# Palm-sized camera quadcopter

**Who and why**
- For travellers and families, users aged 14 and over, who want photos and video of themselves from the air.
- They fly it from a phone and carry it in a small bag.

**Goals**
- 50,000 a year. We run our own component lines, board assembly and toolroom, so special parts may be tooled. Anything bought should be a stock item.
- Factory cost of 20 US dollars at most, battery included.
- Looks forward for pictures, and holds its place indoors without help from the pilot.

**Flight targets**
- Below 100 g ready to fly, the registration limit in some markets.
- At most 180 x 180 mm over the turning rotors, and 50 mm high.
- 3.7 V supply, 18 W mean power in flight, 0.13 h of flight on a charge.
- Full-power lift of at least 1.4 times its weight, for gusts.
- Control and live picture over 2.4 GHz Wi-Fi at 50 m in the open.

**Use and abuse**
- 0 to 40 °C, dry, calm air or light wind.
- The airframe survives a 1 m fall onto a wooden floor.
- A broken arm or a worn motor can be replaced with hand tools.

**What it must fit**
- Micro USB cable for charging: plug mouth 6.85 x 1.8 mm.
- MicroSD card: 15 x 11 x 1 mm.
- The user changes the battery by hand, without tools, and can't push it home upside down.
- The battery passes the UN 38.3 transport tests.

## Design

**1. An energy budget that sets the mass**

The brief's 18 W for 0.13 h is 2.34 Wh. A 3.7 V, 650 mAh pouch cell holds 3.7 × 0.65 = 2.4 Wh and weighs 16 g. Rotor power in hover rises with mass to the power of 1.5, so a craft at the 100 g limit needs (100/78)^1.5 = 1.45 times the rotor power of one at 78 g. I set 78 g before the rotor guards, which is 19.5 g a rotor in hover and 27 g at 1.4 times the weight. The guards bring it to 84.5 g, and a 1 m fall then brings 0.0845 × 9.81 × 1 = 0.83 J.

**2. 63.5 mm propellers straight on brushed motors**

At 78 g I estimate hover at 17,200 rpm and 1.2 mN m; with the guards it takes 1.2 × 84.5/78 = 1.3 mN m. A coreless motor of 8.5 × 20 mm is rated at 1.4 mN m, with a peak of 1.9. At 1.0 mN m an ampere, about 0.1 A of idle current and 0.69 ohm, hover takes 1.3 A and 1.8 + 0.9 = 2.7 V. At 22,000 rpm it takes 1.2 × 1.64 = 2.0 mN m, just over that peak, 2.1 A and 2.3 + 1.4 = 3.7 V. Lift grows by (22/17.2)² = 1.64, to 32 g a rotor.

- Discs of 83 mm would fill the 180 mm square. At equal lift torque grows with diameter: 1.2 × 83/63.5 = 1.57 mN m, above the rating.
- Discs of 50 mm would need 27,700 rpm and about 3.6 V just to hover.
- Brushless motors last longer, but each needs a three-phase driver. A brushed one needs a single transistor and a diode, so the cost aim decides.

There is no reducer. Two bronze bushes, 12.4 mm between centres, guide each shaft, and the blades turn about 3 mm above the upper one.

**3. Arms as trusses, two to a frame**

A solid nylon rail of 3.1 × 2.7 mm, 45 mm long, would bend by 0.31 × 45³/(3 × 2,000 × 5.1) = 0.9 mm at full power. I keep that rail on top and add two lower rails of 1.8 × 2.7 mm, tied by two pairs of struts. Near the front arms' roots the chords' centres are 10.7 mm apart, which raises the second moment from about 5 to 400 mm⁴.

Folding arms lose: the craft fits its limit unfolded, and four hinges with wires through them cost money. Arms moulded in one with the body lose too, since one broken arm would scrap the body. So each side has one PA6 frame with two arms. Four screws and two barbed tenons hold it.

**4. Motors held in rubber**

A ribbed silicone sleeve grips about 8 mm of each can and separates its vibration from the camera. The cup has an anvil 0.1 mm under the motor's end cap, which takes the push when a propeller goes on. The leads rise through a slot in the cup and run in a groove under the upper rail. Three pairs of nips, 1.1 mm apart, pinch the two 0.6 mm wires.

**5. A narrow body: battery above, board below**

Side by side, battery and board would make the body about 55 mm wide. Its corners would then lie some 27 mm from the motor axes, under discs of 31.75 mm radius. Stacked, the widest corner stays 33 mm away.

The board goes below, because the optical-flow camera must see the floor to hold position. A barometer on its upper side gives height. The processor presses a 1.0 mm thermal pad to 0.75 mm against a metal spreader, which faces a grille in the belly.

**6. A battery that clicks in, one way up**

The pack slides in from the tail between rails, with 0.15 mm of play a side. A deck tongue, 12 mm wide and 1.1 mm thick, bends 0.9 mm to let it pass. That takes 3 × 2,400 × 1.33 × 0.9/12.5³ = 4.4 N at the catch, or about 8 N of pull over its 45° flank with a friction of 0.3. Two keys on the lid make an upside-down pack 12.1 mm high, and the bay's mouth is 11.0 mm.

**7. Current kept within the plugs**

A blocked motor would draw 3.7/0.69 = 5.4 A through a 2.5 A plug. The controller measures each motor and holds it to 2.2 A. Four motors then draw 8.8 A, and the electronics (18 − 4 × 2.7 × 1.3)/3.7 = 1.1 A. That is 9.9 A, and more on a low cell, through battery contacts rated at 10 A, so these need a higher rating. Firmware can fail, and on a full cell a blocked motor then makes 4.2²/0.69 = 26 W of heat. A wire fuse may not melt in time, since a winding 150 °C hotter draws only 3.7/(1.6 × 0.69) = 3.4 A, so each motor has an electronic fuse on the main board, over its socket. It carries the 2.2 A, is set to cut off at 2.5 A, the plug's rating, and stays off; its trip point is to be tested.

**8. A guard round each rotor**

Open blades can cut fingers and eyes indoors, so each rotor turns in a nylon ring of 2 × 2 mm, 2 mm clear of the tips. Three stays, 2 mm under the blades, carry it on a collar over the motor's cup, and a claw catches under the cup. One moulding fits all four corners. Its hold in a knock is to be tested.

The four guards add about 6.5 g, and (84.5/78)^1.5 = 1.13, so the rotors take 13% more power, before the drag of the stays. Flight time falls below 0.13 h, and the rings can show in the picture. They go on after the canopy and come off before it, since they reach over its corners, 33 mm from the motor axes.

**Making**

- Injection moulding: body and belly plate in PC-ABS, canopy in ABS, lenses in PC, frames, rotor guards, propellers and button in PA6, battery tray and lid in flame-retardant PC-ABS. At 50,000 a year the tools are spread thinly, which serves the cost aim. The shapes pay with draft of about 0.6°, shut-off faces leaning 3°, and slides for the lens hole, tail ports and barbs.
- Silicone sleeves: pressed in a shut mould, 200,000 a year.
- Heat spreader: stamped from nickel silver strip. Thermal pad and foams: die cut.
- Main and protection boards: etched and populated.
- Bought: motors in two hands, cell, cameras, chips, connectors, antenna, switch and 1.4 mm thread-forming screws.

**Assembly**

1. Stick the barometer foam and antenna into the body. Lower the nose camera into its cradle, with foam behind it.
2. Pull a sleeve over each motor, pass its plug through the cup's slot, press the motor in and lay the leads.
3. Push both frames in from the sides and drive eight screws from below.
4. Fit the populated board from below with two rear screws.
5. Glue the lenses into the canopy and clip it on. Two 10 mm screws pass through the board's front into its posts.
6. Mate the four motor plugs, the camera's and the antenna's from below.
7. Put the button in the belly plate and snap the plate in.
8. Build and weld the pack, then slide it in.
9. Check each motor's sense, clip a guard over each cup and press on the propellers. One or two pips on blade and arm show the hand; a stay of the guard covers the arm's pips from above, so read them from the side.

To change a motor or frame: draw off the propellers, ease each guard's claw outward and lift the guard off, take out the pack, draw the belly hooks inward with a pick, unplug, undo the canopy's two screws, push its two clips inward and lift it off. Then undo the frame's screws and lift its barbs over the wall.

**Check against the brief**

- Size: met, 97 + 63.5 = 160.5 mm each way over the rotors, 160.5 + 2 × 4 = 168.5 mm over their guards, against 180 mm, and 36 + 5.8 = 41.8 mm high, against 50 mm. A bag 170 mm square and 45 mm deep inside takes it.
- Mass: met, 78 + 6.5 = 84.5 g by design, guards included, against 100 g. A larger cell of, say, 800 mAh would weigh about 16 × 800/650 = 19.7 g and make it 88 g. That leaves 12 g for a larger battery case, the pack's lock, rotor grilles and stronger motors, all still to be weighed.
- 3.7 V supply: met, one cell.
- 18 W and 0.13 h: missed, at 18 + 0.13 × 4 × 2.7 × 1.3 = 19.8 W and 2.405/19.8 = 0.121 h. Even without the guards, 2.405/18 = 0.134 h would use the whole charge and leave no reserve. A larger, heavier cell must restore the time, in a larger pack and bay, since the drawn ones are full. With 800 mAh the rotors take (88/78)^1.5 = 1.2 times the power, so 18 + 0.2 × 4 × 2.7 × 1.3 = 20.8 W and 2.96/20.8 = 0.14 h. The 0.13 h then takes 0.13 × 20.8 = 2.7 Wh, which leaves only 9% of the charge for a reserve, the stays' drag and a heavier case. Can the buyer accept 21 W?
- Lift of 1.4: missed late in the flight. At 78 g it would be 1.64 with 3.7 V on the motor, which takes a well-charged cell, and fall below 1.4 under about 3.4 V. With the guards these are 1.64 × 78/84.5 = 1.51 and 3.5 V, and at 88 g, with the larger cell too, 1.64 × 78/88 = 1.45 and about 3.6 V. The motors need a faster winding, to be chosen so that 1.4 holds on a low cell within 2.2 A. At 88 g that takes 1.2 × 1.4 × 88/78 = 1.9 mN m, the motor's whole peak, and hover takes 1.35 of the rated 1.4. A heavier case or the stays' drag goes over the peak, so a stronger motor is needed, to be tested at the final weight.
- Wi-Fi at 50 m: to be tested. The antenna lies inside the plastic chin.
- Holding position: to be tested.
- Forward pictures: met in direction, with a flaw still open. The front blade tips come within 52° of the lens axis and their guards within 48°, inside the 60° half-angle, so both can show in the upper corners. A lens of at most 90°, or a crop to that, must keep them out, and grilles under the rotors may narrow it further.
- 0 to 40 °C and light wind: to be tested.
- 1 m fall: to be tested. A fall on the tail throws the pack out past its 8 N catch: the cell alone brings 0.016 × 9.81 × 1 = 0.16 J, and the catch takes up about 8 N × 0.9 mm = 0.007 J. The pack needs a positive lock that opens by hand.
- Repair with hand tools: met, though the propellers, the guards and the canopy have to come off.
- Micro USB and microSD: to be tested, as is charging. The openings are 8.6 × 3.4 and 12 × 1.5 mm, but the sockets behind them aren't drawn and must be placed first.
- Battery change: met, by hand and one way up. The catch force is to be tested.
- UN 38.3: to be tested. The cell has a protection board and 0.7 mm of room to swell.
- 50,000 a year: to be tested on the lines. Every special piece comes from a tool or the board line.
- Stock items: not shown. The processor, cameras, blade contacts, electronic fuses, antenna, larger cell and new motor each still need a catalogue number.
- Cost: not costed; parts and labour must be priced against the 20 US dollars. Brushed motors, fixed arms, snap-fit covers and one main board serve it.

One danger remains as drawn. The rings shield the blades from the side only: a finger can still reach them from above or below, and their tips run at 73 m/s. Grilles above and below each rotor must keep fingers out, and their mass and drag belong in the sums above.

The larger cell with its pack and bay, the higher-rated battery contacts, the pack's lock, the grilles and the two sockets aren't in the model below and hold up its release; the winding alters no drawn shape, but a larger motor would, and both must be settled before motors are ordered.

design.py (build123d, millimetres) builds the pieces and their assembly, and ends with product, the parts list, where each made piece names the folder of its shop programs. Its other words: bodies: what moves as one, the first standing still; joins: how the copies of a body hold; joints: a tree, each at 0 in the pose drawn; holds_by: the pair that keeps a setting, or hand, or load; stops: copies that meet at the end of a range; followers: pushed along until they touch; cables: drawn only; order: each copy with the way it comes from, and how far; show: about six seconds of the product at work; comes_out: pulls right out; limbs: a latch, tab or flap that bends as part of its piece; yearly: how many are made in a year; spec: the ratings, loads, sizes and flows of such a product; drives: what moves each axis; balances: it walks, flies, swims or balances. Part 1 of 2:

FILE: design.py
"""Palm-sized camera quadcopter: x points to the nose, y to its left, z up."""

import math
from functools import cache

from build123d import *


WALL = 1.0
DRAFT = math.tan(math.radians(0.6))
SHUT_OFF = math.tan(math.radians(3))  # the lean of faces beside which a mould's halves shut on each other
CORNER_R = WALL / 2  # inside the canopy, the chin and the battery's case
PLAY = 0.1
X, Y, Z = Vector(1, 0, 0), Vector(0, 1, 0), Vector(0, 0, 1)

# Rotors: name, side of x, side of y, sense seen from above (1 is anticlockwise)
ROTOR_XY = 48.5
ROTORS = [("front left", 1, 1, -1), ("front right", 1, -1, 1), ("rear right", -1, -1, -1), ("rear left", -1, 1, 1)]
PARKED = 28.5

# Propeller; blade rows are radius, chord, pitch angle, height of the chord over the hub's foot, thickness
PROP_D, PROP_Z = 63.5, 36.0
HUB_D, HUB_FOOT_D, HUB_H = 4.3, 3.9, 5.8
HUB_BORE, HUB_BORE_DEPTH = 1.3, 4.6  # only its three flats touch the 1 mm motor shaft
HUB_GUIDE, HUB_GRIP, HUB_GRIP_L = 1.02, 0.9, 1.5  # the flats first guide; at the bore's end they are crushed, and grip with about 18 N
CROWN_RING = (1.4, 2.2, 0.15)
BLADE = [(1.2, 3.3, 28, 2.9, 0.9), (5, 4.9, 26, 2.8, 0.85), (10, 6.5, 22, 2.6, 0.8), (16, 7.3, 18, 2.35, 0.75),
         (22, 6.8, 16, 2.1, 0.7), (28, 5.1, 15, 1.9, 0.7), (PROP_D / 2, 3.5, 14, 1.75, 0.65)]
TIP_R = 1.2
BLADE_EDGE = 0.45  # a land in place of a sharp edge
PIPS, PIP_D, PIP_H, PIP_PITCH, BLADE_PIP = {-1: 1, 1: 2}, 0.9, 0.25, 1.6, 5.5  # pips tell the hands apart, in place of letters
ARM_PIP = 9.0  # each arm bears the pips of its propeller

# Coreless motor 8520, 20 mm over collar and end cap; heights from the can's lower end
MOTOR_Z = 16.7
CAN_D, CAN_H, CAN_WALL = 8.5, 18.0, 0.3
COLLAR_D, COLLAR_H, SHAFT_D = 3.0, 1.0, 1.0
CAP_D, CAP_OUT, CAP_IN = 6.0, 1.0, 3.0
STEM_D, STEM_Z, BUSH_D, BUSH_H = 2.6, 5.0, 2.0, 1.6
MAGNET_D, COIL_D, COIL_WALL, COMMUTATOR_D = 6.2, 7.4, 0.4, 1.8

# Motor sleeve and cup
SLEEVE_BORE, SLEEVE_D, SLEEVE_H, SLEEVE_RIBS, SLEEVE_RIB_W, SLEEVE_OVER_RIBS = 8.3, 9.3, 9.1, 16, 0.55, 10.5  # it fills 80% of the gap
SLEEVE_LIP, SLEEVE_LIP_BORE, SLEEVE_FOOT_D, SLEEVE_LEAD = 0.6, 6.6, 9.7, 0.6
SEAT_Z = MOTOR_Z - SLEEVE_LIP
CUP_TOP, CUP_TOP_D, CUP_FOOT_D, CUP_BORE = 25.5, 11.5, 12.0, 10.2
CUP_FLOOR, CUP_POCKET_D, CUP_LEAD, ANVIL_D, ANVIL_GAP = 0.8, 7.6, 0.5, 2.2, 0.1
CHEEK_REACH, CHEEK_DROP = 6.6, 6.0  # the cheeks of the lead slot reach so far from the motor, so far under the upper rail's top

# Rotor guard: a ring round the blades' tips, three stays, a collar over the motor's cup and a claw under it
RING_GAP, RING_W, RING_Z, STAY_W, STAY_H = 2.0, 2.0, (36.5, 38.5), 1.5, 2.0
SKIRT_D, SKIRT_Z, SKIRT_TOP, SKIRT_LIP = 13.8, 21.0, 27.0, 10.0
CLAW_W, CLAW_T, CLAW_Z, CLAW_REACH = 2.6, 1.0, 13.95, 0.6  # its ledge lies 0.15 under the lowest point of the cup that it covers

# Side frame: the cups' undersides and the lower rails lie in one plane that rises outward
KEEL_Z, KEEL_RISE = 13.1, 0.39
LOWER_W, LOWER_H, LOWER_SPREAD = 1.8, 2.7, 4.7
UPPER_W, UPPER_H, UPPER_Z = 3.1, 2.7, 24.3
GROOVE_W, GROOVE_H = 1.6, 1.8
NIPS, NIP_D, NIP_GAP = (12, 24, 36), 0.9, 1.1  # they pinch the motor's leads in the groove
ROOT_Y, CROTCH, CROTCH_R = 19.0, (-4.2, 23.4), 12.0
# Each arm: the upper rail's x and top at ROOT_Y, its corner boss, and the underside of its tenon.
# Struts: side (1 inner, -1 outer), distance from the motor along the upper rail and along the lower rail, width
ARMS = {1: dict(root=(14.0, 15.1), corner=(22.7, 19.3), seat=11.4, struts=[(1, 14.5, 10.5, 3.8), (1, 30.5, 37.5, 3.2), (-1, 14.5, 11.5, 3.8), (-1, 29.5, 31, 3)]),
        -1: dict(root=(-14.5, 18.0), corner=(-28.9, 18.4), seat=14.7, struts=[(1, 17, 13.5, 3.4), (1, 29.5, 33.5, 2.4), (-1, 17.5, 12, 3.4), (-1, 29, 28, 2.6)])}
TENON_IN, TENON_OUT, TENON_H, SHOULDER, SHOULDER_H, SHOULDER_Y = 2.9, 5.0, 2.9, 0.9, 1.7, 18.8
TENON_BARB, TENON_BARB_W, TENON_BARB_L, LATCH_PLAY = 0.8, 4.4, 1.8, 0.15
BOSS_D, POST_D = 4.5, 3.0
MID_BOSSES, MID_FOOT, MID_JOINT, MID_TOP = [(0, 23.4), (-7.8, 23.4)], 2.1, 6.2, 10.0
LUG_Z, LUG_TOP, WEB_Z = 6.8, 8.4, 4.3
TOE_Z, TOE_REACH = 3.0, (0.4, 1.2)  # behind, it stops short of the steel under the rear tenon
CORNER_JOINT, CORNER_RING, CORNER_TOP = 5.4, 6.6, 9.6

# Thread-forming screws of 1.4 mm
SCREW_D, SCREW_PILOT, SCREW_CLEAR, HEAD_D, HEAD_H, HEAD_ROOM = 1.4, 1.1, 1.6, 2.7, 1.15, 2.9  # the bosses' mouths take the heads
FRAME_SCREW, BOARD_SCREW, CANOPY_SCREW = 5, 4, 10
MID_SEAT, CORNER_SEAT = 4.7, 3.3

# Corners of the facets, left side
APEX, TIP, BROW = (28.6, 0, 28.0), (44.2, 0, 15.0), (27.6, 11.3, 25.0)
JOWL, LIP = (32.8, 19.5, 11.4), (42.7, 4.1, 13.2)
TAIL_X = -31.3
HORN, HORN_FOOT = (TAIL_X, 18.4, 21.3), (TAIL_X, 18.7, 19.3)
NOTCH = [(-20.3, 8.5), (TAIL_X - 1, 12.5)]
BELLY_Z = 2.0
CHIN, JAW, JAW_BACK, NECK = (41.3, 5.8, 4.2), (33.5, 5.8, BELLY_Z), (27.4, 18.7, BELLY_Z), (26.0, 18.56, BELLY_Z)
EYE = [(30.3, 9.3), (31.6, 7.0), (36.3, 5.3), (32.6, 8.9)]
EYE_FLANGE = (29.6, 37.0, 10.2)
CANOPY_FACETS = [(APEX, BROW, HORN), (BROW, JOWL, HORN), (JOWL, HORN, HORN_FOOT), (TIP, APEX, BROW), (TIP, BROW, JOWL)]
CHIN_FACETS = [(LIP, CHIN, (CHIN[0], 0, CHIN[2])), (LIP, JOWL, CHIN), (JOWL, CHIN, JAW_BACK), (CHIN, JAW_BACK, JAW),
               (CHIN, JAW, (JAW[0], 0, BELLY_Z)), (JOWL, JAW_BACK, NECK)]

# Body: widest at WAIST_Z, with a deck between board and battery
WAIST_Z, WAIST_Y, BELLY_Y = 6.0, 17.7, 17.3
DECK_Z, DECK_TOP, DECK_END = 9.3, 10.3, 24.8
BAY_Y, HOLD_Y, REBATE_Y = 16.45, 16.0, 16.4
RIB_D, RIB_Y, RIB_FOOT, RIB_X = 2.1, 17.9, 0.8, {1: (10.8, 16.6), -1: (-12.4,)}
AIR_HOLE, AIR_HOLE_D = (32.1, 12.9), 1.2
SIDE_WINDOW = [(-8.4, 20), (-7.6, DECK_TOP), (2.3, DECK_TOP), (5.6, 20)]
LENS_Z, LENS_HOLE = 8.5, 6.2
GUIDES, GUIDE_Y, GUIDE_T, GUIDE_TOP, GUIDE_RAMP = [(TAIL_X + 0.7, -25.0), (-17.1, -12.0), (-7.5, 7.0)], 13.95, 1.3, 12.3, 20
TONGUE_ROOT, TONGUE_TIP, TONGUE_W, TONGUE_T, TONGUE_DROP = 1.0, 14.6, 12.0, 1.1, 0.2
CATCH_W, CATCH_H, CATCH_LAND, CATCH_HOLD, CATCH_LEAD = 2.8, 0.9, 0.5, 45, 35  # its flanks in degrees; it lets go at 7 to 12 N
CLIP_X, CLIP_Y, CLIP_Z, CLIP_W, BARB = -23.3, 15.3, DECK_Z - LATCH_PLAY, 2.6, 0.5
CANOPY_POST, PACK_RIB_Y = (22.1, 8.5), 7.5

# Belly plate; a grille is its centre, its number of slots and its longest slot
HOOK_X, HOOK_W, HOOK_Y, HOOK_T, HOOK_Z = (19.4, -19.0), 3.0, 15.4, 0.9, DECK_TOP + LATCH_PLAY
GRILLES, SLOT_W, SLOT_PITCH = [((4.0, 2.4), 9, 16.6), ((-19.2, -7.8), 7, 13.4)], 0.7, 1.7
FLOW_AT, FLOW_WINDOW = (-17.3, 1.6), (8.6, 3.8)
LAMP_X, LAMP_PITCH, LAMP_D = -24.9, 1.8, 1.0
BUTTON_AT, BUTTON_D, NUB_D, NUB_PROUD = (24.6, -12.7), 4.0, 2.4, 0.8
BUTTON_FLANGE_D, BUTTON_PLAY, SWITCH_TRAVEL = 5.1, 0.15, 0.2
BUTTON_TRAVEL = BUTTON_PLAY + SWITCH_TRAVEL

# Main board and what stands on it
BOARD_Z, BOARD_T = 5.4, 1.0
BOARD_TOP = BOARD_Z + BOARD_T
BOARD_OUTLINE = [(-29.9, 13.6), (21.5, 13.6), (21.5, 15.6), (26.3, 15.6), (30.1, 8.3)]
BOARD_BOSS, BOARD_HOLE, BOARD_PEG, PEG_D = (-14.7, 10.8), 1.7, (-3.0, 11.8), 1.2
USB_Y, USB_PORT = 7.0, (8.6, 3.4)  # for a Micro USB B plug of 6.85 x 1.8
CARD_Y, CARD_PORT = -5.6, (12.0, 1.5)  # for a microSD card of 11 x 1
SOC_AT, SOC_W, SOC_H = GRILLES[0][0], 9.0, 0.9
PAD_W, PAD_T, PAD_CORNER = 8.0, 1.0, 0.8
SHIELD_L, SHIELD_W, SHIELD_T, SHIELD_H, SHIELD_HOLE = 12.0, 14.0, 0.3, 1.95, 1.5
SHIELD_FOOT, SHIELD_RELIEF = 1.5, 0.5
BARO_AT, BARO, BARO_FOAM = (-7.0, 3.5), (2.5, 2.0, 0.95), (5.0, 3.0)
SOCKET_X, SOCKET_Y, SOCKET = {1: 14.5, -1: -9.8}, 10.1, (4.2, 4.5, 1.55)
PLUG, PLUG_PITCH = (2.8, 3.4, 1.2), 1.2
FUSE = (2.0, 2.0, 0.75)  # on the board's upper side, over each motor's socket
SWITCH, PLUNGER_D, SWITCH_H = (3.0, 2.5, 1.2), 1.5, 1.6
FLEX_AT, FLEX_SOCKET, FLEX_PLUG, EYE_LAMP = (27.2, 4.95), (2.3, 6.5, 0.8), (1.6, 5.5, 0.7), (26.2, 10.4)
COAX_AT, COAX_BASE, COAX_D, COAX_H = (27.1, -5.05), (2.6, 2.6, 0.35), 2.0, 1.25
ANTENNA = (11.0, 3.0, 0.2)

# Nose camera
CAMERA_X, CAMERA_W, CAMERA_T, BARREL_D, BARREL_L = 35.0, 8.5, 2.3, 6.0, 4.2
CRADLE_X, CRADLE_TOP, CAMERA_FOAM = 33.6, 11.5, (5.0, 2.0)
KEEPER_Y, KEEPER_T = 3.55, 1.2

# Battery pack
PACK_BACK, PACK_FRONT, PACK_Y, PACK_H, PACK_WALL = -30.8, 19.55, 13.8, 10.8, 1.0
PACK_NOSE = 1.2  # the front wall bears on the stops
PACK_TAPER = (7.5, 0.6)
PACK_TOP = DECK_TOP + PACK_H
LOOP_ROOT, LOOP_TIP, LOOP_BAR, LOOP_T = (-22.5, 5.3), (-37.0, 3.0), 1.4, 1.2
LOOP_RISE = 0.07
EARS, EAR_W, EAR_OUT = (-8.7, 0, 8.7), 4.4, 0.7
KEY_Y, KEY_T, KEY_H, KEY_BACK, KEY_NOSE = 6.05, 1.2, 1.3, -19.0, (6.0, 2.0)
CELL, CELL_X, CELL_TAPE, TAB_Y = (40.0, 25.0, 8.0), -29.4, 0.1, 9.0  # 0.7 is free above it, for 9% of swelling
CELL_Z = DECK_TOP + PACK_WALL + CELL_TAPE
GUARD_X, GUARD, GUARD_Z = 14.5, (7.4, 24.2, 0.8), 12.9  # the cell's protection board
CONTACT_PITCH, CONTACT_Z, CONTACT = 2.5, 15.7, (4.6, 0.5, 2.4)
HEADER_X, HEADER, PACK_SOCKET = 21.2, (3.0, 9.0, 11.5), (5.0, 9.0, 4.0)

LEAD_D, LEAD_BEND, LEAD_DROP_Y, LEAD_LOOP, LEAD_SLOT = 0.6, 1.9, 14.9, 5.5, (4.0, 3.4)


# ---------------------------------------------------------------- plain solids

def block(x0, x1, y0, y1, z0, z1):
    return Solid.make_box(abs(x1 - x0), abs(y1 - y0), abs(z1 - z0), Plane((min(x0, x1), min(y0, y1), min(z0, z1))))


def oblong(x0, x1, y0, y1):
    return [(x0, y0), (x1, y0), (x1, y1), (x0, y1)]


def whole(half):
    """A symmetric outline from its left half."""
    return [*half, *((x, -y) for x, y in reversed(half))]


def grown(outline, by):
    """The outline with every side moved outward."""
    corners = [Vector(x, y) for x, y in outline]
    turn = math.copysign(1, sum(a.cross(b).Z for a, b in zip(corners, corners[1:] + corners[:1])))
    normals = [(b - a).normalized().cross(Z) * turn for a, b in zip(corners, corners[1:] + corners[:1])]
    moved = [p + (m + n) * (by / (1 + m.dot(n))) for p, m, n in zip(corners, normals[-1:] + normals, normals)]
    return [(p.X, p.Y) for p in moved]


def ruled(*sections):
    return Solid.make_loft([Wire.make_polygon(points) for points in sections], ruled=True)


def tapered(outline, *levels):
    """An outline carried through levels (z, growth)."""
    return ruled(*([(x, y, z) for x, y in grown(outline, by)] for z, by in levels))


def drafted(outline, z0, z1, way=-1):
    """A wall or rib that narrows from z0 to z1, or with way 1 a pocket that widens."""
    return tapered(outline, (z0, 0), (z1, way * DRAFT * abs(z1 - z0)))


def upright(outline, z0, z1):
    return Solid.extrude(Face(Wire.make_polygon([(x, y, z0) for x, y in outline])), Z * (z1 - z0))


def across(profile, y0, y1):
    """A profile of (x, z) drawn along y."""
    return Solid.extrude(Face(Wire.make_polygon([(x, y0, z) for x, z in profile])), Y * (y1 - y0))


def lengthwise(profile, x0, x1):
    """A profile of (y, z) drawn along x."""
    return Solid.extrude(Face(Wire.make_polygon([(x0, y, z) for y, z in profile])), X * (x1 - x0))


def turned(at, *rows):
    """A round solid standing at (x, y), from rows of (diameter, z)."""
    profile = [(0, 0, rows[0][1]), *((d / 2, 0, z) for d, z in rows), (0, 0, rows[-1][1])]
    return Pos(at[0], at[1]) * Solid.revolve(Face(Wire.make_polygon(profile)), 360, Axis.Z)


def both(*shapes):
    return [*shapes, *(shape.mirror(Plane.XZ) for shape in shapes)]


def facet(corners, inset=0.0):
    """The plane of a facet, facing outward, set in by inset."""
    a, b, c = map(Vector, corners)
    normal = (b - a).cross(c - a).normalized()
    normal *= math.copysign(1, normal.dot(a - Vector(30, 0, 10)))
    return Plane(a - normal * inset, z_dir=normal)


def faceted(stock, facets, inset):
    for corners in facets:
        left = facet(corners, inset)
        stock = stock.split(left, Keep.BOTTOM)
        if abs(left.z_dir.Y) > 1e-6:
            stock = stock.split(facet([(x, -y, z) for x, y, z in corners], inset), Keep.BOTTOM)
    return stock


# ---------------------------------------------------------------- canopy

def rim_z(x):
    """The seam between canopy and body, along the flank."""
    return JOWL[2] + (HORN_FOOT[2] - JOWL[2]) * (JOWL[0] - x) / (JOWL[0] - TAIL_X)


def under_rim(lift=0.0):
    seam = [(-70, rim_z(-70)), JOWL[::2], LIP[::2], TIP[::2], (70, TIP[2])]
    return across([*((x, z + lift) for x, z in seam), (70, -30), (-70, -30)], -60, 60)


@cache
def canopy_skin(inset=0.0):
    stock = drafted(oblong(TAIL_X - 0.1 + inset, 55, -25, 25), 8, 30)
    return faceted(stock, CANOPY_FACETS, inset)


def tail_notch(inset=0.0):
    return tapered(whole(NOTCH), (PACK_TOP - 4, inset), (30, inset + 0.25))


def rail_notches():
    return both(*(rail_bar(end, UPPER_W + 0.5, -0.25, 8, rail_at_y(end, 23), rail_at_y(end, 15.5)).split(Plane((0, BAY_Y + 0.4, 0), z_dir=Y)) for end in ARMS))


def pack_passage():
    return block(TAIL_X - 3, NOTCH[0][0] + 2, -GUIDE_Y - 0.1, GUIDE_Y + 0.1, DECK_TOP, PACK_TOP + 0.2)


def key_passage():
    """The way for the battery's two keys, through the wall of the notch; it narrows to the gap between the ribs."""
    x, half = NOTCH[0][0], PACK_RIB_Y - 0.55
    return upright(whole([(x - 1, half), (x + 1, half), (x + 2, half - 0.25)]), PACK_TOP, PACK_TOP + KEY_H + 0.3)


def canopy_pilots():
    return both(turned(CANOPY_POST, (SCREW_PILOT + 0.4, DECK_TOP - 1), (SCREW_PILOT + 0.4, DECK_TOP), (SCREW_PILOT + 0.04, DECK_TOP + 0.3), (SCREW_PILOT - 0.06, BOARD_Z + CANOPY_SCREW + 0.6)))


def canopy_post():
    return turned(CANOPY_POST, (POST_D - 0.6, DECK_TOP), (POST_D, DECK_TOP + 0.3), (POST_D + 0.35, 27))


@cache
def canopy_room():
    """The hollow under the canopy, rounded in its creases and wherever a wall, rib or post meets a facet."""
    # Two ribs keep the battery down, two posts take the screws, two pads carry the clips
    rib = drafted(oblong(NOTCH[0][0] + 0.5, PACK_FRONT - 2, PACK_RIB_Y - 0.6, PACK_RIB_Y + 0.6), PACK_TOP + 0.25, 28, 1)
    pad = block(CLIP_X - CLIP_W / 2, CLIP_X + CLIP_W / 2, CLIP_Y - WALL - 0.1, 20, 15, 25) - under_rim()
    # A rib stands on each barb of the side frames, so that it can't rise over the wall
    locks = [drafted(oblong(barb_x(end) - 0.5, barb_x(end) + 0.5, BAY_Y - 1.3, 20), arm["seat"] + TENON_H + PLAY, 26, 1) for end, arm in ARMS.items()]
    lining = [facet([(x, side * y, z) for x, y, z in corners], WALL) for corners in CANOPY_FACETS for side in (1, -1)]
    on_lining = lambda edge: any(all(abs(plane.to_local_coords(edge @ t).Z) < 1e-4 for t in (0, 0.3, 1)) for plane in lining)
    with BuildPart(mode=Mode.PRIVATE) as room:
        add(canopy_skin(WALL))
        add([tail_notch(WALL + 0.2), *both(rib, canopy_post(), pad, *locks)], mode=Mode.SUBTRACT)
        fillet([edge for edge in room.edges() if on_lining(edge) and edge.center().Z > JOWL[2]], CORNER_R)
    return room.part


def make_canopy():
    with BuildPart() as canopy:
        add(canopy_skin())
        add(canopy_room(), mode=Mode.SUBTRACT)
        add([tail_notch(), under_rim()], mode=Mode.SUBTRACT)
        add([pack_passage(), key_passage()], mode=Mode.SUBTRACT)
        add(both(upright(EYE, 12, 30)), mode=Mode.SUBTRACT)
        # The posts reach down past the rim to the deck, and two long clips catch under it
        add(both(canopy_post() & under_rim()))
        add(rail_notches(), mode=Mode.SUBTRACT)
        clip = [(CLIP_Y - WALL, CLIP_Z - 1.8), (CLIP_Y - 0.3, CLIP_Z - 1.8), (CLIP_Y + BARB, CLIP_Z - 0.4), (CLIP_Y + BARB, CLIP_Z),
                (CLIP_Y - 0.05, CLIP_Z), (CLIP_Y, rim_z(CLIP_X) + 0.5), (CLIP_Y - WALL - 0.1, rim_z(CLIP_X) + 0.5)]
        sides = drafted(oblong(CLIP_X - CLIP_W / 2, CLIP_X + CLIP_W / 2, 10, 20), rim_z(CLIP_X) + 0.5, CLIP_Z - 2)
        add(both(lengthwise(clip, CLIP_X - 2, CLIP_X + 2) & sides))
        add(canopy_pilots(), mode=Mode.SUBTRACT)
    return canopy.part


def make_eye_lenses():
    back, front, half = EYE_FLANGE
    with BuildPart() as lenses:
        add(block(back, front, -half, half, 10, 30) & canopy_room())
        add([eye & canopy_skin(0.15) for eye in both(upright(grown(EYE, -0.12), 10, 30))])
        add(canopy_skin(2 * WALL), mode=Mode.SUBTRACT)
        # Two keepers hold the camera down on its ledges, and fill the gap behind it as a hard stop
        top, stop = LENS_Z + CAMERA_W / 2 + PLAY, CAMERA_X - PLAY
        keeper = [(CRADLE_X + 0.3, LENS_Z), (stop - 0.4, LENS_Z), (stop - 0.04, LENS_Z + 1), (stop, top), (front - 0.3, top), (front - 0.15, 26),
                  (CRADLE_X - 0.2, 26), (CRADLE_X + 0.04, LENS_Z + 1)]
        sides = drafted(oblong(back, front, KEEPER_Y - KEEPER_T / 2, KEEPER_Y + KEEPER_T / 2), LENS_Z - 1, 26, 1)
        add(both(across(keeper, 0, half) & sides & canopy_skin(1.5 * WALL)))
    return lenses.part


# ---------------------------------------------------------------- side frames

def keel(point, lift=0.0):
    """The point in the plane of the lower rails' undersides."""
    return Vector(point.X, point.Y, KEEL_Z + KEEL_RISE * (point.Y - ROTOR_XY) + lift)


def keel_slab(low, high):
    return lengthwise([(y, keel(Y * y, lift).Z) for y, lift in ((-10, low), (80, low), (80, high), (-10, high))], -80, 80)


def arm_axes(end):
    """The motor's centre, the way along the upper rail to the body, and the way across it to the inner rail."""
    centre = Vector(end * ROTOR_XY, ROTOR_XY)
    along = (Vector(ARMS[end]["root"][0], ROOT_Y) - centre).normalized()
    return centre, along, along.cross(Z) * end


def rail_at_y(end, y):
    return (y - ROTOR_XY) / arm_axes(end)[1].Y


def rail_point(end, s, side=0.0, down=0.0):
    """A point of the upper rail: s from the motor, side toward the inner rail, down from its top."""
    centre, along, inward = arm_axes(end)
    top = UPPER_Z + (ARMS[end]["root"][1] - UPPER_Z) * (s - CHEEK_REACH) / (rail_at_y(end, ROOT_Y) - CHEEK_REACH)
    return centre + along * s + inward * side + Z * (top - down)


def rail_bar(end, width, top, bottom, s0, s1):
    section = [rail_point(end, s0, side * width / 2, down) for side, down in ((1, top), (-1, top), (-1, bottom), (1, bottom))]
    return Solid.extrude(Face(Wire.make_polygon(section)), rail_point(end, s1) - rail_point(end, s0))


def lower_rail(end, side):
    """Where a lower rail leaves the cup, and where it is bound for."""
    centre, _, inward = arm_axes(end)
    return centre + inward * side * LOWER_SPREAD, Vector(CROTCH if side > 0 else ARMS[end]["corner"])


def strut_flank(end, strut, edge):
    """One upright flank of a strut: its top and underside in the upper rail, then its underside and top in the lower rail."""
    side, upper, lower, width = strut
    start, goal = lower_rail(end, side)
    way = (goal - start).normalized()
    head = rail_point(end, upper + edge * width / 2, side * (UPPER_W / 2 - 0.3))
    foot = start + way * (lower + edge * width / 2)
    out = Vector(foot.X - head.X, foot.Y - head.Y)
    out /= abs(out.cross(way).Z)
    return [head - Z * 0.05, head - Z * (UPPER_H - 0.35), keel(foot - out * 0.7, LOWER_H - 0.8), keel(foot + out * 0.5, LOWER_H - 0.1)]


def beside_cup(end, width, s0, s1):
    centre, along, inward = arm_axes(end)
    corners = [centre + along * s + inward * side * width / 2 for s, side in ((s0, 1), (s1, 1), (s1, -1), (s0, -1))]
    return [(p.X, p.Y) for p in corners]


def cheek_end(end):
    """The plane in which the two cheeks of a cup's lead slot end, facing the body."""
    return Plane(rail_point(end, CHEEK_REACH, down=CHEEK_DROP), z_dir=arm_axes(end)[1] - Z * SHUT_OFF)


def tenon_x(end):
    return rail_point(end, rail_at_y(end, WAIST_Y - 0.2)).X


def tenon_span(end, margin=0.0):
    """The tenon's two ends along x: it reaches further on the side of the barb."""
    return sorted((tenon_x(end) - end * (TENON_IN + margin), tenon_x(end) + end * (TENON_OUT + margin)))


def barb_x(end):
    return tenon_x(end) + end * (TENON_OUT - TENON_BARB_W / 2)


def lead_groove(end):
    return rail_bar(end, GROOVE_W, UPPER_H - GROOVE_H, UPPER_H + 3, CHEEK_REACH - 0.3, rail_at_y(end, 14))


def crotch_web():
    """The web that ties the two middle bosses to the inner rails."""
    (x1, y), (x0, _) = MID_BOSSES
    return [(x0, y - 1), (x1, y - 1), (x1 + 1.2, y + 3.2), (CROTCH[0], y + 2.2), (x0 - 0.9, y + 3.2)]


def toe():
    """The plate from the middle bosses to the foot of the body's wall, in line with the inner rails."""
    (x1, y), (x0, _) = MID_BOSSES
    return oblong(x0 - TOE_REACH[0], x1 + TOE_REACH[1], BELLY_Y, y - 0.5)


def pip(at):
    return turned((at.X, at.Y), (PIP_D + 0.1, at.Z - 0.35), (PIP_D - 0.3, at.Z + PIP_H))


def arm_pips(side):
    spots = [rail_point(end, ARM_PIP + k * PIP_PITCH) for _, end, y, sense in ROTORS if y == side for k in range(PIPS[sense])]
    return [pip(Vector(p.X, side * p.Y, p.Z)) for p in spots]


def frame_screws():
    """Each screw's place, and the heights of its boss's foot, of the seat of its head and of the joint."""
    return [*((at, MID_FOOT, MID_SEAT, MID_JOINT) for at in MID_BOSSES), *((arm["corner"], 0, CORNER_SEAT, CORNER_JOINT) for arm in ARMS.values())]


def frame_screw_holes():
    return [turned(at, (HEAD_ROOM + 0.08, foot - 0.5), (HEAD_ROOM, seat), (SCREW_CLEAR + 0.05, seat), (SCREW_CLEAR, joint)) for at, foot, seat, joint in frame_screws()]


@cache
def side_frame():
    """The left one, without its pips."""
    with BuildPart() as frame:
        # Lower rails: the inner ones run into each other in a curve
        with BuildSketch(Plane.XY.offset(-5)):
            with BuildLine():
                FilletPolyline(lower_rail(1, 1)[0], CROTCH, lower_rail(-1, 1)[0], radius=CROTCH_R)
                for end in ARMS:
                    Line(*lower_rail(end, -1))
            trace(line_width=LOWER_W)
        extrude(amount=30)
        add(keel_slab(0, LOWER_H), mode=Mode.INTERSECT)
        for end, arm in ARMS.items():
            centre, seat = tuple(arm_axes(end)[0]), arm["seat"]
            cup = turned(centre, (CUP_FOOT_D, 10), (CUP_TOP_D, CUP_TOP))
            cheeks = tapered(beside_cup(end, UPPER_W + 0.1, 4, 8), (UPPER_Z + 0.2, 0), (10, 0.25)).split(cheek_end(end), Keep.BOTTOM)
            add([cup - keel_slab(-10, 0), cheeks - keel_slab(-10, 0)])
            add(rail_bar(end, UPPER_W, 0, UPPER_H, CHEEK_REACH - 0.5, rail_at_y(end, 15)).split(Plane((0, WAIST_Y - 0.2, 0), z_dir=Y)))
            add([ruled(strut_flank(end, strut, -1), strut_flank(end, strut, 1)) for strut in arm["struts"]])
            # The upper rail ends in a tenon: its shoulders bear on the body's wall, and its barb drops behind it, where the canopy keeps it down
            add(block(*tenon_span(end), BAY_Y + 0.05, WAIST_Y - 0.1, seat, seat + TENON_H))
            add(block(*tenon_span(end), BAY_Y + 0.05, WAIST_Y, seat, seat + SHOULDER_H))
            add(block(*tenon_span(end, SHOULDER), WAIST_Y - 0.03, SHOULDER_Y, seat, seat + SHOULDER_H))
            face = BAY_Y - LATCH_PLAY
            barb = [(BAY_Y + 0.2, seat), (face, seat), (face, seat - TENON_BARB), (face - 0.7, seat - TENON_BARB), (face - TENON_BARB_L, seat + 0.1),
                    (face - TENON_BARB_L, seat + 1.2), (face - 1.1, seat + TENON_H), (BAY_Y + 0.2, seat + TENON_H)]
            add(lengthwise(barb, barb_x(end) - TENON_BARB_W / 2, barb_x(end) + TENON_BARB_W / 2))
            bore = turned(centre, (CUP_POCKET_D - 0.15, 10), (CUP_POCKET_D, SEAT_Z), (CUP_BORE - 0.2, SEAT_Z), (CUP_BORE, CUP_TOP - CUP_LEAD),
                          (CUP_BORE + CUP_LEAD + 0.1, CUP_TOP + 0.1))
            slot = tapered(beside_cup(end, GROOVE_W - 0.1, 2, 8), (10, 0), (CUP_TOP + 0.1, 0.15)).split(cheek_end(end), Keep.BOTTOM)
            add([bore - keel_slab(-10, CUP_FLOOR), slot - keel_slab(-10, CUP_FLOOR), lead_groove(end)], mode=Mode.SUBTRACT)
            # An anvil under the motor's end cap takes the push when a propeller is put on
            add(turned(centre, (ANVIL_D + 0.15, 10), (ANVIL_D, MOTOR_Z - CAP_OUT - ANVIL_GAP)) - keel_slab(-10, CUP_FLOOR / 2))
            nips = [rail_point(end, s, side * (NIP_GAP + NIP_D) / 2, UPPER_H) for s in NIPS for side in (1, -1)]
            add([turned(tuple(p), (NIP_D - 0.5, p.Z + 0.2), (NIP_D - 0.03, p.Z + 0.5), (NIP_D, p.Z + GROOVE_H + 0.3)) for p in nips])
        add(upright(crotch_web(), WEB_Z, MID_JOINT))
        add(upright(toe(), TOE_Z, WEB_Z + 0.1) - lengthwise([(0, BELLY_Z), (BELLY_Y, BELLY_Z), (WAIST_Y, WAIST_Z), (0, WAIST_Z)], -20, 20))
        for at, foot, _, joint in frame_screws():
            add(turned(at, (BOSS_D - 0.1, foot), (BOSS_D, keel(Vector(at), 0.4).Z), (BOSS_D - 0.1, joint)))
        add([turned(at, (BOSS_D + 0.15, MID_JOINT), (BOSS_D + 0.3, MID_TOP)) for at in MID_BOSSES], mode=Mode.SUBTRACT)
        add(frame_screw_holes(), mode=Mode.SUBTRACT)
    return frame.part


def make_left_frame():
    with BuildPart() as frame:
        add(side_frame())
        add(arm_pips(1))
    return frame.part


def make_right_frame():
    with BuildPart() as frame:
        add(side_frame())
        mirror(about=Plane.XZ, mode=Mode.REPLACE)
        add(arm_pips(-1))
    return frame.part


def make_motor_sleeve():
    with BuildPart() as sleeve:
        with BuildSketch():
            Circle(SLEEVE_D / 2)
            with PolarLocations(SLEEVE_D / 2, SLEEVE_RIBS):
                SlotOverall(SLEEVE_OVER_RIBS - SLEEVE_D, SLEEVE_RIB_W)
        extrude(amount=SLEEVE_H)
        # The lip grips the cup all round, below the can, where the rubber is free to give inward
        Cylinder(SLEEVE_OVER_RIBS / 2 - 0.1, SLEEVE_LIP, align=(Align.CENTER, Align.CENTER, Align.MIN))
        # The foot tapers, to enter the cup, and the bore widens at its mouth, for the can
        add(turned((0, 0), (SLEEVE_FOOT_D, 0), (SLEEVE_OVER_RIBS + 0.1, SLEEVE_LEAD), (SLEEVE_OVER_RIBS + 0.1, SLEEVE_H)), mode=Mode.INTERSECT)
        add(turned((0, 0), (SLEEVE_LIP_BORE, 0), (SLEEVE_LIP_BORE, SLEEVE_LIP), (SLEEVE_BORE, SLEEVE_LIP), (SLEEVE_BORE, SLEEVE_H - 0.4),
                   (CAN_D + 0.2, SLEEVE_H)), mode=Mode.SUBTRACT)
    return sleeve.part


# ---------------------------------------------------------------- body

@cache
def chin_skin(inset=0.0):
    stock = tapered(oblong(NECK[0] + 1.2 * inset, 55, -25, 25), (BELLY_Z + inset, 0), (20, 0.4))
    return faceted(stock, CHIN_FACETS, inset)


def behind_chin():
    foot = NECK[0] - 0.09
    return across([(-70, WAIST_Z), (foot, WAIST_Z), (foot + SHUT_OFF * (40 - WAIST_Z), 40), (-70, 40)], -60, 60)


def belly_outline(half):
    """The opening for the belly plate; it steps in beside the rear corner bosses."""
    return whole([(TAIL_X + 1.15, half - 1.3), (-26.2, half - 1.3), (-25, half), (JAW_BACK[0] - 0.8, half), (JAW[0] - 1.1, JAW[1] - 0.6)])


def deck_end():
    """The plane in which deck and hold end, facing the nose."""
    return Plane((DECK_END, 0, DECK_TOP), z_dir=X + Z * SHUT_OFF)


def nose_room():
    """The hollow of the chin, with round creases, and its way back to the deck."""
    with BuildPart(mode=Mode.PRIVATE) as room:
        add(chin_skin(WALL + CORNER_R))
        offset(amount=CORNER_R, kind=Kind.ARC)
        add(drafted(oblong(DECK_END - 1, NECK[0] + 2, -REBATE_Y - 0.05, REBATE_Y + 0.05), BELLY_Z + WALL, 20, 1).split(deck_end()))
    return room.part


def mid_lug(margin=0.0):
    (x1, y), (x0, _) = MID_BOSSES
    return grown([(x0 - 2.4, WAIST_Y - 0.6), (x1 + 2.4, WAIST_Y - 0.6), (x1 + 1.8, y), (x1, y + 1.4), (x0, y + 1.4), (x0 - 1.8, y)], margin)


def body_pilots():
    return both(*(turned(arm["corner"], (SCREW_PILOT + 0.4, CORNER_JOINT - 0.5), (SCREW_PILOT + 0.4, CORNER_JOINT), (SCREW_PILOT + 0.04, CORNER_JOINT + 0.2), (SCREW_PILOT - 0.04, CORNER_TOP - 0.8)) for arm in ARMS.values()))


def tail_ports(reach=-33):
    """The USB socket's mouth stands in the wall, so its port is open downward; the belly plate closes it."""
    ports = (USB_Y, USB_PORT[0], BELLY_Z - 0.5, DECK_Z), (CARD_Y, CARD_PORT[0], BOARD_TOP, BOARD_TOP + CARD_PORT[1])
    return [block(reach, TAIL_X + 1.3, y - w / 2, y + w / 2, z0, z1) for y, w, z0, z1 in ports]


def catch_profile():
    """The battery's catch, in x and z: from the foot of its lead-in, over its top, to the foot of the flank that holds."""
    foot, top = DECK_TOP - TONGUE_DROP, DECK_TOP + CATCH_H
    hold, lead = ((top - foot) / math.tan(math.radians(angle)) for angle in (CATCH_HOLD, CATCH_LEAD))
    return [(TONGUE_TIP - hold - CATCH_LAND - lead, foot), (TONGUE_TIP - hold - CATCH_LAND, top), (TONGUE_TIP - hold, top), (TONGUE_TIP, foot)]


def guide(x0, x1):
    """A rail beside the battery; where it doesn't start from the tail's wall, it starts with a ramp."""
    flare = (GUIDE_T - 0.5) * (x0 > GUIDES[0][0])
    ramp = [(x0, GUIDE_Y + flare), (x0 + flare / math.tan(math.radians(GUIDE_RAMP)), GUIDE_Y)] if flare else [(x0, GUIDE_Y)]
    return drafted([*ramp, (x1, GUIDE_Y), (x1, GUIDE_Y + GUIDE_T), (x0, GUIDE_Y + GUIDE_T)], DECK_TOP - 0.1, GUIDE_TOP)


def lens_hole(reach=45):
    return Pos(0, 0, LENS_Z) * Rot(0, 90, 0) * turned((0, 0), (LENS_HOLE, 40.2), (LENS_HOLE, 41.4), (LENS_HOLE + 1.4, 42.8), (LENS_HOLE + 1.4, reach))


def lead_drop_x(end):
    return rail_point(end, rail_at_y(end, LEAD_DROP_Y)).X


def make_body():
    plan = oblong(TAIL_X + 0.1, NECK[0] + 1, -WAIST_Y, WAIST_Y)
    foot = oblong(TAIL_X + 0.25, NECK[0] + 1, -BELLY_Y, BELLY_Y)
    with BuildPart() as body:
        add(ruled([(x, y, BELLY_Z) for x, y in foot], [(x, y, WAIST_Z) for x, y in plan]))
        add(drafted(plan, WAIST_Z, 20))
        add(chin_skin() - behind_chin())
        add(under_rim(), mode=Mode.INTERSECT)
        # Round ribs carry the upper rails and stand a little proud of the belly; a sloping pad braces the front pair
        for end, arm in ARMS.items():
            rows = (RIB_D - 1.2, RIB_FOOT), (RIB_D - 0.5, RIB_FOOT + 0.25), (RIB_D - 0.15, RIB_FOOT + 0.7), (RIB_D, WAIST_Z), (RIB_D - 0.2, arm["seat"])
            add(both(*(turned((x, RIB_Y), *rows) for x in RIB_X[end])))
        x0, x1 = MID_BOSSES[0][0] + 2.3, RIB_X[1][0]
        pad = tapered(oblong(x0, x1, BAY_Y + 0.3, WAIST_Y + 0.4), (BELLY_Z + 0.7, -0.1), (WAIST_Z, 0), (ARMS[1]["seat"], -0.1))
        add(both(pad & across([(x0 - 1, 0), (x1, 0), (x1, ARMS[1]["seat"]), (x0 - 1, LUG_TOP)], 0, 30)))
        # Lugs and bosses for the side frames' screws
        add(both(upright(mid_lug(), LUG_Z, LUG_TOP)))
        for at in MID_BOSSES:
            # A gusset under the lug
            gusset = [(WAIST_Y - 0.6, WEB_Z + 0.3), (WAIST_Y, WEB_Z + 0.3), (at[1] - BOSS_D / 2 + 0.3, MID_JOINT + 0.2), (at[1] - BOSS_D / 2 + 0.3, LUG_Z + 0.1), (WAIST_Y - 0.6, LUG_Z + 0.1)]
            add(both(lengthwise(gusset, at[0] - 0.6, at[0] + 0.6)))
            add(both(turned(at, (BOSS_D - 0.1, MID_JOINT), (BOSS_D, LUG_Z + 0.5), (BOSS_D - 0.1, MID_TOP - 0.3), (BOSS_D - 0.6, MID_TOP))))
            add(both(turned(at, (SCREW_PILOT + 0.4, MID_JOINT), (SCREW_PILOT, MID_JOINT + 0.2), (SCREW_PILOT, MID_TOP - 0.8), (2.3, MID_TOP - 0.8), (2.4, MID_TOP))), mode=Mode.SUBTRACT)
        for arm in ARMS.values():
            x, y = at = arm["corner"]
            add(both(turned(at, (BOSS_D + 0.3, 0), (BOSS_D + 0.2, CORNER_JOINT))), mode=Mode.SUBTRACT)
            add(both(turned(at, (BOSS_D - 0.1, CORNER_JOINT), (BOSS_D - 0.1, CORNER_RING), (POST_D, CORNER_RING), (POST_D - 0.1, CORNER_TOP - 0.3), (POST_D - 0.6, CORNER_TOP))))
            add(both(drafted(oblong(x - 1.1, x + 1.1, WAIST_Y - 0.6, y), CORNER_RING - 0.5, CORNER_TOP - 0.3)))
        add(body_pilots(), mode=Mode.SUBTRACT)
        # Battery bay above the deck, the hold for the board below it, and the hollow of the nose
        hold = whole([(TAIL_X + 1.15, HOLD_Y - 1.3), (-26, HOLD_Y - 1.3), (-24.8, HOLD_Y), (DECK_END + 0.5, HOLD_Y)])
        add(drafted(oblong(TAIL_X + 1.25, DECK_END + 1, -BAY_Y, BAY_Y), DECK_TOP, 20, 1), mode=Mode.SUBTRACT)
        add(drafted(oblong(TAIL_X - 1, -20, -GUIDE_Y, GUIDE_Y), DECK_TOP, 20, 1), mode=Mode.SUBTRACT)
        add(drafted(hold, BELLY_Z + WALL, DECK_Z), mode=Mode.SUBTRACT)
        add(nose_room(), mode=Mode.SUBTRACT)
        add(upright(belly_outline(REBATE_Y), 0, BELLY_Z + WALL), mode=Mode.SUBTRACT)
        add(both(across(SIDE_WINDOW, 15, 20)), mode=Mode.SUBTRACT)
        for end, arm in ARMS.items():
            drop, (long, wide) = lead_drop_x(end), LEAD_SLOT
            add(both(drafted(oblong(*tenon_span(end, PLAY), 15, 20), arm["seat"], 20, 1)), mode=Mode.SUBTRACT)
            add(both(block(drop - long / 2, drop + long / 2, HOLD_Y - 0.15 - wide, HOLD_Y - 0.15, DECK_Z - 0.1, DECK_TOP + 0.1)), mode=Mode.SUBTRACT)
        for x in HOOK_X:
            add(both(block(x - HOOK_W / 2 - 0.2, x + HOOK_W / 2 + 0.2, GUIDE_Y, HOOK_Y + 0.05, DECK_Z - 0.1, DECK_TOP + 0.1)), mode=Mode.SUBTRACT)
        # Rails guide the battery, and a gusset braces the wall under each rear barb
        add(both(*(guide(*span) for span in GUIDES)))
        x = barb_x(-1) + 1
        add(both(drafted(oblong(x - 0.5, x + 0.5, GUIDE_Y + 0.7, BAY_Y + 0.5), DECK_TOP - 0.1, ARMS[-1]["seat"] - TENON_BARB - 0.3)))
        add(both(block(CLIP_X - CLIP_W / 2 - 0.2, CLIP_X + CLIP_W / 2 + 0.2, CLIP_Y - 1.8, CLIP_Y + 0.03, DECK_Z - 0.1, DECK_TOP + 0.1)), mode=Mode.SUBTRACT)
        # A tongue in the deck clicks into the battery
        half, top = TONGUE_W / 2, DECK_TOP - TONGUE_DROP
        add(block(TONGUE_ROOT, TONGUE_TIP + 1, -half - 1, half + 1, DECK_Z - 0.1, DECK_TOP + 0.1), mode=Mode.SUBTRACT)
        tongue = [(TONGUE_TIP, top), (TONGUE_TIP, top - TONGUE_T), (TONGUE_ROOT - 0.5, top - TONGUE_T), (TONGUE_ROOT - 1.4, DECK_Z), (TONGUE_ROOT - 1.4, top)]
        add(across(tongue, -half, half))
        add(across(catch_profile(), -CATCH_W / 2, CATCH_W / 2))
        # The battery header stands through the deck against a rib
        back = HEADER_X + HEADER[0] / 2 + PLAY
        add(block(HEADER_X - HEADER[0] / 2 - CONTACT[0] - 0.4, back, -HEADER[1] / 2 - 0.25, HEADER[1] / 2 + 0.25, DECK_Z - 0.1, DECK_TOP + 0.1), mode=Mode.SUBTRACT)
        add(drafted(oblong(back, back + 1.1, -3.5, 3.5), DECK_TOP, CONTACT_Z))
        # Bosses and pegs for the board; the front pair has sockets for the canopy's posts and stops the battery
        add(both(*(turned(at, (3.2, BOARD_TOP), (3.3, DECK_Z + 0.1)) for at in (BOARD_BOSS, CANOPY_POST))))
        add(both(turned(BOARD_PEG, (PEG_D - 0.4, BOARD_Z - 0.3), (PEG_D, BOARD_Z + 0.1), (PEG_D, BOARD_TOP), (2.0, BOARD_TOP), (2.1, DECK_Z + 0.1))))
        socket_d = 2 * (CANOPY_POST[0] - PACK_FRONT)
        add(both(turned(CANOPY_POST, (socket_d, DECK_TOP - 0.1), (socket_d, DECK_TOP + 2))))
        add(both(turned(CANOPY_POST, (SCREW_CLEAR + 0.06, BOARD_TOP), (SCREW_CLEAR, DECK_TOP), (POST_D + 0.15, DECK_TOP), (POST_D + 0.25, DECK_TOP + 2))), mode=Mode.SUBTRACT)
        add(both(turned(BOARD_BOSS, (SCREW_PILOT + 0.4, BOARD_TOP), (SCREW_PILOT + 0.04, BOARD_TOP + 0.2), (SCREW_PILOT - 0.04, DECK_TOP))), mode=Mode.SUBTRACT)
        # Cradle of the nose camera, with two ledges that it stands on
        side, face = CAMERA_W / 2 + PLAY, CAMERA_X + CAMERA_T
        cradle = drafted(oblong(CRADLE_X - 1.1, 44, -side - 1.15, side + 1.15), BELLY_Z + 0.5, CRADLE_TOP)
        pocket = drafted(whole([(CRADLE_X, side), (face, side), (face, BARREL_D / 2 + 0.3), (46, BARREL_D / 2 + 0.3)]), BELLY_Z, CRADLE_TOP + 1, 1)
        ledge = block(CRADLE_X - 0.5, face + 0.5, KEEPER_Y - KEEPER_T / 2, side + 0.5, BELLY_Z + 0.5, LENS_Z - CAMERA_W / 2)
        add([shape & chin_skin(WALL / 2) for shape in (cradle - pocket, *both(ledge))])
        add([lens_hole(), turned(AIR_HOLE, (AIR_HOLE_D, 1), (AIR_HOLE_D, 4.5)), *tail_ports()], mode=Mode.SUBTRACT)
    return body.part


def make_belly_plate():
    top, crest = BELLY_Z + WALL, DECK_TOP + BARB
    hook = [(HOOK_Y - HOOK_T - 0.1, top), (HOOK_Y, top), (HOOK_Y, HOOK_Z), (HOOK_Y + BARB, HOOK_Z), (HOOK_Y + BARB, crest + 0.3),
            (HOOK_Y - 0.3, crest + 1.7), (HOOK_Y - HOOK_T + 0.02, crest + 1.7)]
    with BuildPart() as plate:
        with BuildSketch(Plane.XY.offset(BELLY_Z)):
            Polygon(*grown(belly_outline(REBATE_Y), -LATCH_PLAY)[::-1], align=None)
            for centre, count, longest in GRILLES:
                for k in range(-(count // 2), count // 2 + 1):
                    length, gap = longest - 2 * SLOT_PITCH * abs(k), {0: 4.2, 1: 1.8}.get(abs(k))
                    parts = [(way * (length + gap) / 4, (length - gap) / 2) for way in (1, -1)] if gap else [(0, length)]
                    for middle, span in parts:
                        with Locations(Pos(*centre) * Rot(0, 0, 45) * Pos(middle, k * SLOT_PITCH)):
                            SlotOverall(span, SLOT_W, mode=Mode.SUBTRACT)
            with Locations(FLOW_AT):
                SlotOverall(*FLOW_WINDOW, mode=Mode.SUBTRACT)
            with Locations((LAMP_X, FLOW_AT[1])), GridLocations(0, LAMP_PITCH, 1, 3):
                Circle(LAMP_D / 2, mode=Mode.SUBTRACT)
            with Locations(BUTTON_AT):
                Circle(BUTTON_D / 2 + 0.2, mode=Mode.SUBTRACT)
            with Locations((-2, -REBATE_Y)):
                Rectangle(6, 1.4, mode=Mode.SUBTRACT)  # pry notch
        extrude(amount=WALL)
        # A tab closes the tail's wall under the USB socket
        half = USB_PORT[0] / 2 - LATCH_PLAY
        add(block(TAIL_X + 0.25, TAIL_X + 2, USB_Y - half, USB_Y + half, BELLY_Z, top))
        add(drafted(oblong(TAIL_X + 0.25, TAIL_X + 0.25 + WALL, USB_Y - half, USB_Y + half), top, DECK_Z - USB_PORT[1]))
        # Four hooks catch on the deck with square ledges; a pick draws their heads inward from the empty bay, and the plate lifts at its pry notch
        for x in HOOK_X:
            add(both(lengthwise(hook, x - 2, x + 2) & drafted(oblong(x - HOOK_W / 2, x + HOOK_W / 2, 10, 20), top, DECK_TOP + 2.5)))
    return plate.part


def make_power_button():
    """Built on the underside of its flange."""
    with BuildPart() as button:
        face, tip, back = 0.1 - WALL, -WALL - NUB_PROUD, BOARD_Z - SWITCH_H - BELLY_Z - WALL - BUTTON_PLAY
        add(turned((0, 0), (NUB_D - 0.6, tip), (NUB_D - 0.2, tip + 0.2), (NUB_D, face), (BUTTON_D - 0.3, face), (BUTTON_D - 0.03, face + 0.15), (BUTTON_D, 0),
                   (BUTTON_FLANGE_D, 0), (BUTTON_FLANGE_D, back)))
    return button.part

# ---------------------------------------------------------------- propellers and motors

def blade_section(row, sense):
    radius, chord, pitch, height, thick = row
    at = lambda c, t: Vector(radius, sense * (c * math.cos(math.radians(pitch))), height + c * math.sin(math.radians(pitch)) + t)
    lead, trail, edge = chord / 2, -chord / 2, BLADE_EDGE / 2
    return Wire([Edge.make_line(at(trail, -edge), at(lead, -edge)), Edge.make_line(at(lead, -edge), at(lead, edge)),
                 Edge.make_three_point_arc(at(lead, edge), at(0, thick - edge), at(trail, edge)), Edge.make_line(at(trail, edge), at(trail, -edge))])


def blade_back(radius):
    """The middle of a blade's upper face, near its root."""
    (r0, *_, height0, thick0), (r1, *_, height1, thick1) = BLADE[1:3]
    share = (radius - r0) / (r1 - r0)
    return Vector(radius, 0, (height0 + thick0) * (1 - share) + (height1 + thick1) * share - BLADE_EDGE / 2)


def hub_bore():
    lands = [(HUB_GRIP * math.cos(k * math.tau / 3), HUB_GRIP * math.sin(k * math.tau / 3)) for k in range(3)]
    bore = turned((0, 0), (HUB_BORE + 0.4, -0.5), (HUB_BORE + 0.4, 0), (HUB_BORE, 0.3), (HUB_BORE, HUB_BORE_DEPTH))
    start, wider = HUB_BORE_DEPTH - HUB_GRIP_L, (HUB_GUIDE - HUB_GRIP) / 2
    return bore & tapered(lands, (-1, 1), (0.5, wider), (start - 0.3, wider), (start, 0), (HUB_H, 0))


def propeller(sense):
    with BuildPart() as prop:
        add(turned((0, 0), (HUB_FOOT_D, 0), (HUB_FOOT_D + 0.1, 1.5), (HUB_D, 1.8), (HUB_D, 4.3), (HUB_D - 0.1, HUB_H)))
        fillet(prop.edges().sort_by(Axis.Z)[-1], 0.9)
        with BuildSketch(mode=Mode.PRIVATE) as tip:
            Polygon(*whole([(0, 14), (PROP_D / 2, BLADE[-1][1] / 2 - 0.05)])[::-1], align=None)
            fillet(tip.vertices().group_by(Axis.X)[-1], TIP_R)
        blade = Solid.make_loft([blade_section(row, sense) for row in BLADE]) & Solid.extrude(tip.face(), Z * HUB_H)
        add([blade, blade.rotate(Axis.Z, 180)])
        add([pip(blade_back(BLADE_PIP + k * PIP_PITCH).rotate(Axis.Z, turn)) for k in range(PIPS[sense]) for turn in (0, 180)])
        inner, outer, depth = CROWN_RING
        add([hub_bore(), ring(outer, inner, HUB_H - depth, HUB_H)], mode=Mode.SUBTRACT)
    return prop.part


def guard_turn(end, side):
    """The angle that brings a guard's slot over its arm."""
    along = arm_axes(end)[1]
    return math.degrees(math.atan2(side * along.Y, along.X))


def make_rotor_guard():
    """Built at its height round the rotor's axis, with the arm along x; one shape fits all four cups."""
    inner, (low, high), face = PROP_D / 2 + RING_GAP, RING_Z, -(CUP_FOOT_D + PLAY) / 2
    root, tip = SKIRT_D / 2 - 0.7, inner + RING_W - 0.25
    stay = [(root, SKIRT_TOP - STAY_H), (root, SKIRT_TOP), (inner - 0.55, low - 1.3), (inner + 0.25, low + 0.3), (tip, low + 0.3), (tip, low - 2.6)]
    claw = [(face - CLAW_T, SKIRT_TOP), (face, SKIRT_TOP), (face, CLAW_Z), (face + CLAW_REACH, CLAW_Z), (face + CLAW_REACH, CLAW_Z - 0.4),
            (face - 0.2, CLAW_Z - 1.6), (face - CLAW_T, CLAW_Z - 1.6)]
    with BuildPart() as guard:
        # The collar's lip stands on the cup; it is slotted for the upper rail, and open above the claw for the mould
        add(turned((0, 0), (SKIRT_D, SKIRT_Z), (SKIRT_D - 0.1, SKIRT_TOP)))
        add(turned((0, 0), (CUP_FOOT_D + PLAY, 10), (CUP_TOP_D + PLAY, CUP_TOP), (SKIRT_LIP, CUP_TOP), (SKIRT_LIP, SKIRT_TOP + 1)), mode=Mode.SUBTRACT)
        add(block(4, 8, -UPPER_W / 2 - 0.45, UPPER_W / 2 + 0.45, SKIRT_Z - 1, UPPER_Z + 0.5), mode=Mode.SUBTRACT)
        add(block(face, -4, -CLAW_W / 2, CLAW_W / 2, SKIRT_Z - 1, SKIRT_TOP + 1), mode=Mode.SUBTRACT)
        add(across(claw, -CLAW_W / 2, CLAW_W / 2))
        add([across(stay, -STAY_W / 2, STAY_W / 2).rotate(Axis.Z, turn) for turn in (0, 120, 240)])
        add(ring(2 * (inner + RING_W), 2 * inner, low, high))
    return guard.part


def make_clockwise_propeller():
    return propeller(-1)


def make_anticlockwise_propeller():
    return propeller(1)


def make_motor_can():
    with BuildPart() as can:
        with BuildSketch(Plane.XZ):
            r, top = CAN_D / 2, CAN_H + COLLAR_H
            Polygon((r - CAN_WALL, 0), (r - 0.15, 0), (r, 0.3), (r, CAN_H - 0.3), (r - 0.3, CAN_H), (COLLAR_D / 2, CAN_H), (COLLAR_D / 2, top), (BUSH_D / 2, top), (BUSH_D / 2, STEM_Z),
                    (STEM_D / 2, STEM_Z), (STEM_D / 2, CAN_H - 0.4), (r - CAN_WALL, CAN_H - 0.4), align=None)
        revolve(axis=Axis.Z)
    return can.part


def ring(outer, inner, z0, z1):
    with BuildPart() as part:
        with BuildSketch(Plane.XY.offset(z0)):
            Circle(outer / 2)
            Circle(inner / 2, mode=Mode.SUBTRACT)
        extrude(amount=z1 - z0)
    return part.part


def make_motor_magnet():
    return ring(MAGNET_D, STEM_D, STEM_Z + 0.2, CAN_H - 0.4)


def make_motor_bush():
    return ring(BUSH_D, SHAFT_D + 0.04, 0, BUSH_H)


def make_motor_end_cap(sense=-1):
    """Its brushes trail in the sense that the motor is built for."""
    with BuildPart() as cap:
        add(turned((0, 0), (CAP_D, -CAP_OUT), (CAP_D, 0), (CAN_D - 2 * CAN_WALL, 0), (CAN_D - 2 * CAN_WALL, CAP_IN)))
        add(turned((0, 0), (CAP_D, 0.5), (CAP_D, CAP_IN)), mode=Mode.SUBTRACT)
        with Locations((0, 0, 2)), PolarLocations(COMMUTATOR_D / 2 + 0.08, 2), Locations((0, -sense * 1.2)):
            Box(0.12, 3.8, 0.8)  # brushes
    return cap.part


def make_motor_shaft():
    with BuildPart() as shaft:
        tip = PROP_Z + HUB_BORE_DEPTH - MOTOR_Z
        add(turned((0, 0), (0.4, 0.5), (SHAFT_D, 0.8), (SHAFT_D, tip - 0.15), (SHAFT_D - 0.3, tip)))
    return shaft.part


def make_motor_coil():
    """Cup winding on its hub, with the commutator below."""
    with BuildPart() as coil:
        add(turned((0, 0), (COMMUTATOR_D, 1), (COMMUTATOR_D, CAP_IN + 0.4), (COIL_D, CAP_IN + 0.4), (COIL_D, CAN_H - 1.2)))
        add(ring(COIL_D - 2 * COIL_WALL, COMMUTATOR_D, CAP_IN + 1.4, STEM_Z), mode=Mode.SUBTRACT)
        add(turned((0, 0), (SHAFT_D, 0), (SHAFT_D, STEM_Z - 0.05), (COIL_D - 2 * COIL_WALL, STEM_Z - 0.05), (COIL_D - 2 * COIL_WALL, CAN_H)), mode=Mode.SUBTRACT)
    return coil.part


# ---------------------------------------------------------------- battery pack

def pack_outline(inset):
    """The case narrows toward its nose; from the wall's inner face on, the front is set further in."""
    (long, inward), front = PACK_TAPER, PACK_FRONT - (PACK_NOSE - PACK_WALL) * (inset >= PACK_WALL)
    return grown(whole([(PACK_BACK, PACK_Y), (PACK_FRONT - long, PACK_Y), (front, PACK_Y - inward)])[::-1], -inset)
